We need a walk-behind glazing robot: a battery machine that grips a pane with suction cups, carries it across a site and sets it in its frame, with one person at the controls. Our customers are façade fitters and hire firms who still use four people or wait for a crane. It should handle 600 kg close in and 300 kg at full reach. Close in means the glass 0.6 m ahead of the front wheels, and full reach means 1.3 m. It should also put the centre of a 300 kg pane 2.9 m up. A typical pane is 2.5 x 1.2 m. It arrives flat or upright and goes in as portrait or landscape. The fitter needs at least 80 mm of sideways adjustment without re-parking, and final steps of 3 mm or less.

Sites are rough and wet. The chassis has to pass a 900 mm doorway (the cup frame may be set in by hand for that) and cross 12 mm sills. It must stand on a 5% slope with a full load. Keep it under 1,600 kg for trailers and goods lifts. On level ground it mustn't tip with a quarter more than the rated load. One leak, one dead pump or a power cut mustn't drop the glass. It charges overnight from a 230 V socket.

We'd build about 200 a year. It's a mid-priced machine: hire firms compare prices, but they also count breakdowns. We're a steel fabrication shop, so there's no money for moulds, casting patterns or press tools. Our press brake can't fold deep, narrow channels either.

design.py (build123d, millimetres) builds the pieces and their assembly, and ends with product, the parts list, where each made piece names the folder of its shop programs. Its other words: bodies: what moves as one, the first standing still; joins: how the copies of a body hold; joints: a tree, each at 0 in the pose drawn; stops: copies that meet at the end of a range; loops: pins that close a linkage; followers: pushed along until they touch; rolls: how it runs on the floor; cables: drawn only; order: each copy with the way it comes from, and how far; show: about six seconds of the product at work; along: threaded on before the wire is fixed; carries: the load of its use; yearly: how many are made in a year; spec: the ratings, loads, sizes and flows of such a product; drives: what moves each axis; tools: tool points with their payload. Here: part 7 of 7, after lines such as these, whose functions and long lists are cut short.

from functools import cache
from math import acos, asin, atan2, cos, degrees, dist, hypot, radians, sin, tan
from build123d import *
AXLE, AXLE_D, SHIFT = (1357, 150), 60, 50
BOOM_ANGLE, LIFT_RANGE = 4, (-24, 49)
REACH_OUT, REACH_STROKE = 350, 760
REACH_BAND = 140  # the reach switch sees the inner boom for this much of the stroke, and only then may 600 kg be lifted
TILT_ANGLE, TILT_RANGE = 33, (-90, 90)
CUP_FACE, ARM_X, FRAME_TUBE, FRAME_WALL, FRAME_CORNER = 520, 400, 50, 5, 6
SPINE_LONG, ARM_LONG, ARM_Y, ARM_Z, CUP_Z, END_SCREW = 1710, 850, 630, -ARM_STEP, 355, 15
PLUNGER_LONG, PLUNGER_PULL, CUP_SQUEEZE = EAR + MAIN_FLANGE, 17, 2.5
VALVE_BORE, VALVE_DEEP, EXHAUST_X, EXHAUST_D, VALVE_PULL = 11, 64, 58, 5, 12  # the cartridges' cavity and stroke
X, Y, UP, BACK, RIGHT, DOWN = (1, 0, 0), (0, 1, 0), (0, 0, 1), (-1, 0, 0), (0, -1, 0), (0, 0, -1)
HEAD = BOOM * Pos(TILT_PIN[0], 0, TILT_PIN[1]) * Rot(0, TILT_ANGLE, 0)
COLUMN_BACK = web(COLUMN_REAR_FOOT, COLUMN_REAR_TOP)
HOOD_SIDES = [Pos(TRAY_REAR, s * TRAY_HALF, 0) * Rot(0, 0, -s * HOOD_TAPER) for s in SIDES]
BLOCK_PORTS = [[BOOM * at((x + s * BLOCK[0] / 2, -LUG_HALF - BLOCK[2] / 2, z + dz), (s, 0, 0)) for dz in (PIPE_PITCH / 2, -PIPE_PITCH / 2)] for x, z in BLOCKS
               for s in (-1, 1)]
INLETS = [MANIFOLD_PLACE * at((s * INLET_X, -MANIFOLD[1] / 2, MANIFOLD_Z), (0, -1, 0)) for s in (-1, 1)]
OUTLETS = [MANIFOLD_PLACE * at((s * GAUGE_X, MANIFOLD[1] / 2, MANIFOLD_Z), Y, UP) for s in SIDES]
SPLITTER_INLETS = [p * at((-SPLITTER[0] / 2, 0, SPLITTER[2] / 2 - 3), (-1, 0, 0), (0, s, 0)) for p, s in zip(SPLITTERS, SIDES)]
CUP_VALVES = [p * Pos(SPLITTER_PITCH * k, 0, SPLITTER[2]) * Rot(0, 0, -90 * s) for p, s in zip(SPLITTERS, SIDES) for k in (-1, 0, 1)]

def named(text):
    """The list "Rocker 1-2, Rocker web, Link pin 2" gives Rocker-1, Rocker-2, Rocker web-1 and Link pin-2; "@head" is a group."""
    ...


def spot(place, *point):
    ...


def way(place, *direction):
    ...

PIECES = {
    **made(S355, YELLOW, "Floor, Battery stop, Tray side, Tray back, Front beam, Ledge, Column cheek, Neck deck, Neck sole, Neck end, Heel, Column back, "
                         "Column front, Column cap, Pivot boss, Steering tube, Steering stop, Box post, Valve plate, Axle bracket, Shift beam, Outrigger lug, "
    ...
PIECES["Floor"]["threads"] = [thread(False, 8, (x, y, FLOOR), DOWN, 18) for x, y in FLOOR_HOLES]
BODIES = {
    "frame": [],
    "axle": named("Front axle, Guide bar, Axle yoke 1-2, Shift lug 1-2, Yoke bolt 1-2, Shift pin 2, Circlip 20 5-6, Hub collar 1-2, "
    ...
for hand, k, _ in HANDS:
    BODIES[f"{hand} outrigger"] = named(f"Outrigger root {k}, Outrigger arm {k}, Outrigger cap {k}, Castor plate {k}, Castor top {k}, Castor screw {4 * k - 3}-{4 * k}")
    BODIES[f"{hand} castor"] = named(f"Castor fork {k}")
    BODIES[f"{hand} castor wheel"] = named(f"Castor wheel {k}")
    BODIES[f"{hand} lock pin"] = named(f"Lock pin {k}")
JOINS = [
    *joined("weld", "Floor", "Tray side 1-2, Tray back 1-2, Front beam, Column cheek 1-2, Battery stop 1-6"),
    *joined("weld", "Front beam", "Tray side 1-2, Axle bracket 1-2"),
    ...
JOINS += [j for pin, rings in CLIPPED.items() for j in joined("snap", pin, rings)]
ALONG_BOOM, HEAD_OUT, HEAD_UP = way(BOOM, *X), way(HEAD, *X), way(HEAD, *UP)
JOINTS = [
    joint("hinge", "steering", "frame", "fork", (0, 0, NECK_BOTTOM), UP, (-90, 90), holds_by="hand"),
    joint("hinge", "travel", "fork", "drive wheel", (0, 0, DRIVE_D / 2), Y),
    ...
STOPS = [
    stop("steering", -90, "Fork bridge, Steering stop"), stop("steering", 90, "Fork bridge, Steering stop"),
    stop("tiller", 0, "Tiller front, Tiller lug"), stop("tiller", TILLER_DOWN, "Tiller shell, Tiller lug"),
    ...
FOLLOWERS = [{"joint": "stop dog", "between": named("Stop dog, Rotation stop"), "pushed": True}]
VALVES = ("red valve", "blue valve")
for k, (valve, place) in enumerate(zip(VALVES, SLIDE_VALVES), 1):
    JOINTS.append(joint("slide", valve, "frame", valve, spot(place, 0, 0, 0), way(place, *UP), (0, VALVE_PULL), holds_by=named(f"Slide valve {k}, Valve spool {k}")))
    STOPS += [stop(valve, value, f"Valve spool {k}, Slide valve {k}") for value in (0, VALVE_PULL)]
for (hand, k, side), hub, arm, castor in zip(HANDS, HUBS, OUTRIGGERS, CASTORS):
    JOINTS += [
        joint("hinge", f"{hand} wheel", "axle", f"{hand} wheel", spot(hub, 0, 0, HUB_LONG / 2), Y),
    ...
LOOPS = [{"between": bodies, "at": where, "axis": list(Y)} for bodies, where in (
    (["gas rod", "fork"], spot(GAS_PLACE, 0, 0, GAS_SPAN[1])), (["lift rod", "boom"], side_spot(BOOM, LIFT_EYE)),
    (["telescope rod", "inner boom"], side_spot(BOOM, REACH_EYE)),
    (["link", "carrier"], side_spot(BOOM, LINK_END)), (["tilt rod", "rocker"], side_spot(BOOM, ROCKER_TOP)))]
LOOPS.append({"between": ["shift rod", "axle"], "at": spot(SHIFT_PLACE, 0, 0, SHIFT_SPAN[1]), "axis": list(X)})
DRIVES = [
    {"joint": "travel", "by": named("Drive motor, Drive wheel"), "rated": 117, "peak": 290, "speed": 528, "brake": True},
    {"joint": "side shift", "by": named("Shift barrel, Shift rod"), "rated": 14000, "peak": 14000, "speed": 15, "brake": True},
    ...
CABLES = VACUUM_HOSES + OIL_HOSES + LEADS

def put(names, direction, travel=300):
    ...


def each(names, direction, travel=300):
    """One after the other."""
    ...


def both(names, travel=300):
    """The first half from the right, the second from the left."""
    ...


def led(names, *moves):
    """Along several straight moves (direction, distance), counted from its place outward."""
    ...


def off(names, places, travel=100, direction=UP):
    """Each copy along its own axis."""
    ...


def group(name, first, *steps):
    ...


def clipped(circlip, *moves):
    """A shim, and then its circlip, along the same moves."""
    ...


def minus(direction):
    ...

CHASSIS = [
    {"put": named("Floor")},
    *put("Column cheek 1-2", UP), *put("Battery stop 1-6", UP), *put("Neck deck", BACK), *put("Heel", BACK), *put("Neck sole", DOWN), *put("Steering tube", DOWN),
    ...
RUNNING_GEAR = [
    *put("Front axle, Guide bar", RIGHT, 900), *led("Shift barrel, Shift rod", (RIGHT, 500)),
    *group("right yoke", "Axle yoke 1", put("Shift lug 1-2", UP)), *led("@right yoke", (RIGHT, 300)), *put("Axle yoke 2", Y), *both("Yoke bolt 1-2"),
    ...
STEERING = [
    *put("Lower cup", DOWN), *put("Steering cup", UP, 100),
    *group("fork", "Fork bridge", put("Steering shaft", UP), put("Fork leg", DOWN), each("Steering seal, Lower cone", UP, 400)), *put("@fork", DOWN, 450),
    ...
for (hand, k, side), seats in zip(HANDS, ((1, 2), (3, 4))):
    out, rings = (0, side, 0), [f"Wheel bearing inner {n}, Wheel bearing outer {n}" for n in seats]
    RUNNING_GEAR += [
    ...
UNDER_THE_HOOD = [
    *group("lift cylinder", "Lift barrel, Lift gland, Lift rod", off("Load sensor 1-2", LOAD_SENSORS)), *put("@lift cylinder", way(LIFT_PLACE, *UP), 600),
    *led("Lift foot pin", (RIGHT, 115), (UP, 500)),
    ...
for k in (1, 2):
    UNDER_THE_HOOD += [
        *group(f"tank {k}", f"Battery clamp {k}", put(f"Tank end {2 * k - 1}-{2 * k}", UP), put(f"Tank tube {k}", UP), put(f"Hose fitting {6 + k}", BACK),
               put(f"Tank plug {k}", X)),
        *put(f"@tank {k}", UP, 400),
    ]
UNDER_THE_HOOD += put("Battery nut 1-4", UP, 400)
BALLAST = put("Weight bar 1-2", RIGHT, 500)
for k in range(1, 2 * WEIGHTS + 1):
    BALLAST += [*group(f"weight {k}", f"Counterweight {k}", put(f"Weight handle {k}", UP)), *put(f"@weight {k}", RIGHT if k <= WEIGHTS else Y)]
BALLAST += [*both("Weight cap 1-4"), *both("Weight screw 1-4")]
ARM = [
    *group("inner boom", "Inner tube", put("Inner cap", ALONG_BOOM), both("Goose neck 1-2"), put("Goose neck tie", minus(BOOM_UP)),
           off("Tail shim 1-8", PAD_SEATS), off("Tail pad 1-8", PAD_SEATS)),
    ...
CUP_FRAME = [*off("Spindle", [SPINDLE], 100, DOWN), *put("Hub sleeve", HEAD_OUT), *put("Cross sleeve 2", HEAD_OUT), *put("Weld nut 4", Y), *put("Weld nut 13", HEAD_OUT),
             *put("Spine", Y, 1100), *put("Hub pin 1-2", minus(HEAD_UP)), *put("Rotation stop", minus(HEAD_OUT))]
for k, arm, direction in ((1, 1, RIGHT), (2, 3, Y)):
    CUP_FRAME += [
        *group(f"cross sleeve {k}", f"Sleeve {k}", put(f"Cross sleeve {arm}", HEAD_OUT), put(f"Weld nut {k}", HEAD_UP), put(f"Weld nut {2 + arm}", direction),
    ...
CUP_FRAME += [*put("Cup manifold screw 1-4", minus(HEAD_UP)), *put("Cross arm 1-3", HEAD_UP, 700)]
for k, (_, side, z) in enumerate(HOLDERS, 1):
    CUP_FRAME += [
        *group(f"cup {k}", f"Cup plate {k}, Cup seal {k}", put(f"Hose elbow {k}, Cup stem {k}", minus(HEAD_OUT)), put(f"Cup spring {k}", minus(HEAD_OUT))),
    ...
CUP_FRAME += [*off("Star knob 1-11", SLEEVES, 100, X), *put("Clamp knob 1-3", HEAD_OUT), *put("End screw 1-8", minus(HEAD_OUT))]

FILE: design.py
HEAD_STEPS = [
    *group("clevis", "Swing disc", put("Swing plate 1-2", minus(HEAD_OUT)), put("Head bush 5", minus(HEAD_UP)), put("Head bush 6", HEAD_UP),
           put("Spindle bush, Stop dog", HEAD_OUT), put("Grease nipple 6", minus(HEAD_OUT))),
    *group("cup frame", "Index disc", CUP_FRAME, put("Centring disc, Rotation seal", minus(HEAD_OUT)), put("Thrust cage, Thrust race", minus(HEAD_OUT)),
           put("@clevis", minus(HEAD_OUT)), put("Spindle cage, Spindle race", minus(HEAD_OUT)), each("Spindle cap, Nut M24 3", minus(HEAD_OUT)),
           put("Plunger ring", minus(HEAD_OUT), 150), put("Plunger body 2, Plunger pin 2", minus(HEAD_OUT), 150)),
    *put("@cup frame", HEAD_OUT), *put("Swing pin", HEAD_UP), *clipped("Circlip 30 11", (minus(HEAD_UP), 6.5), (RIGHT, 200)), *clipped("Circlip 30 12", (HEAD_UP, 300)),
    *put("Plunger body 1, Plunger pin 1", HEAD_UP, 150),
]

VACUUM_BOX = [
    *group("box", "Box shell", put("Box nut 1-6", Y), put("Box nut 7-10", Y, 50), group("box top", "Box top", put("Box nut 11-12", DOWN)), put("@box top", UP),
           put("Box bottom", DOWN),
           put("Hose grommet 2-5", UP), put("Duct grommet", Y), led("Vacuum switch", (X, 60), (RIGHT, 200)), put("Switch screw 1-2", BACK),
           put("Stop button, Lamp, Vacuum selector, Siren", BACK),
           *[led(f"Panel nut {k}", (X, 70), (RIGHT, 200)) for k in (1, 2, 3, 4)],
           *[group(f"filter {k}", f"Vacuum filter {k}", put(f"Pump switch {k}", DOWN)) + put(f"@filter {k}", RIGHT) for k in (1, 2)],
           put("Vacuum pump 1-2", RIGHT), put("Pump screw 1-6", RIGHT),
           put("Siren cell", RIGHT), put("Cell screw 1-2", RIGHT),
           put("Board post 1-4", RIGHT), put("Vacuum board", RIGHT),
           put("Board screw 1-4", RIGHT), group("stand", "Valve stand", put("Box nut 13-14", DOWN, 50)), put("@stand", UP), put("Stand screw 1-2", UP),
           group("hand valves", "Valve manifold", put("Slide valve 1, Valve spool 1", BACK), put("Slide valve 2, Valve spool 2", X),
                 put("Hose fitting 5-6, Manifold plug 1-2", RIGHT), put("Outlet tee 1-2", Y)),
           put("@hand valves", UP), put("Manifold screw 1-2", UP), *[put(f"Gauge case {k}, Gauge dial {k}", UP) for k in (1, 2)]),
    *put("@box", RIGHT), *put("Box screw 1-4", RIGHT), *put("Box door", RIGHT), *put("Door screw 1-4", RIGHT),
]
COVERS = [
    *put("Load limiter", Y), *put("Limiter screw 1-2", Y),
    *put("Valve bank", Y), *put("Bank screw 1-4", Y), *put("Valve guard", Y), *put("Guard screw 1-2", Y), *put("Guard rear screw", BACK, 30),
    *group("pendant", "Pendant", put("Pendant magnet", RIGHT)), *put("@pendant", Y),
    *off("Hatch, Hatch grommet", 2 * [COLUMN_BACK], 30), *off("Hatch screw 1-4", 4 * [COLUMN_BACK], 30),
    *group("lid", "Lid crown", put("Lid bevel right, Lid bevel left", UP), both("Lid skirt 1-2")), *led("@lid", (UP, 90), (X, 1300)),
    *put("Lid screw 1-2", way(HOOD_SIDES[0], *RIGHT)), *put("Lid screw 3-4", way(HOOD_SIDES[1], *Y)),
]
ORDER = [*CHASSIS, *RUNNING_GEAR, *STEERING, *UNDER_THE_HOOD, *BALLAST, *ARM, *VACUUM_BOX, *COVERS, *HEAD_STEPS, *put("Pane", HEAD_OUT)]

SHOW = [
    {"move": {"tilt": TILT_ANGLE - BOOM_ANGLE, "tiller": 35, "telescope": -REACH_OUT}, "seconds": 1.2},
    {"move": {"travel": 240}, "seconds": 1.2},
    {"move": {"lift": 36, "tilt": TILT_ANGLE - BOOM_ANGLE - 36, "steering": 45, "rotation lock": PLUNGER_PULL, "swing lock": PLUNGER_PULL}, "seconds": 1.4},
    {"move": {"rotation": 90, "swing": 20, "tiller": 0}, "seconds": 1.2},
    {"move": {"swing": 0, "side shift": SHIFT, "telescope": 300, "steering": 0}, "seconds": 1.2},
    {"move": {"rotation lock": 0, "swing lock": 0}, "seconds": 0.3},
]

# The rigid parts of each vacuum circuit: slide valve, boom pipe and cup manifold. The six cup valves are drawn open, with no joints
FLOWS = [{"of": "air", "bar": 0.85, "in": spot(a, 0, 0, 2), "out": spot(b, 0, 0, 2), "bore": 5}
         for a, b in (*zip(INLETS, OUTLETS), *zip(BLOCK_PORTS[0], BLOCK_PORTS[3]), *zip(SPLITTER_INLETS, CUP_VALVES[2::3]))]
for flow, valve in zip(FLOWS, VALVES):
    flow.update(open={valve: 0}, shut={valve: VALVE_PULL})

# The limiter's load chart, over the telescope joint's range; it holds at any lift, tilt, swing and rotation
LOAD_CHART = [{"telescope": [-REACH_OUT, REACH_BAND - REACH_OUT], "payload_kg": 600},
              {"telescope": [REACH_BAND - REACH_OUT, REACH_STROKE - REACH_OUT], "payload_kg": 300}]

product = {
    "name": "Glazing robot",
    "yearly": 200,
    "pieces": PIECES,
    "bodies": BODIES,
    "joins": JOINS,
    "joints": JOINTS,
    "stops": STOPS,
    "loops": LOOPS,
    "followers": FOLLOWERS,
    "drives": DRIVES,
    "tools": [{"on": "Cup seal-3", "at": spot(HEAD, CUP_FACE, 0, ARM_Z),
               "payload_kg": 600}],  # 600 kg with the telescope in and 300 with it out; only the greater is listed
    "rolls": {"along": list(X), "wheels": [["travel", "Drive wheel-1"], ["right wheel", "Front wheel-1"], ["left wheel", "Front wheel-2"]],
              "driven_by": "travel"},
    "cables": CABLES,
    "order": ORDER,
    "show": SHOW,
    "carries": [{"on": named("Cup plate 1-6"), "newtons": 5900}],
    "spec": {"grams": 1400000, "volts": 24, "watts": 3400, "flows": FLOWS, "load_chart": LOAD_CHART},
}
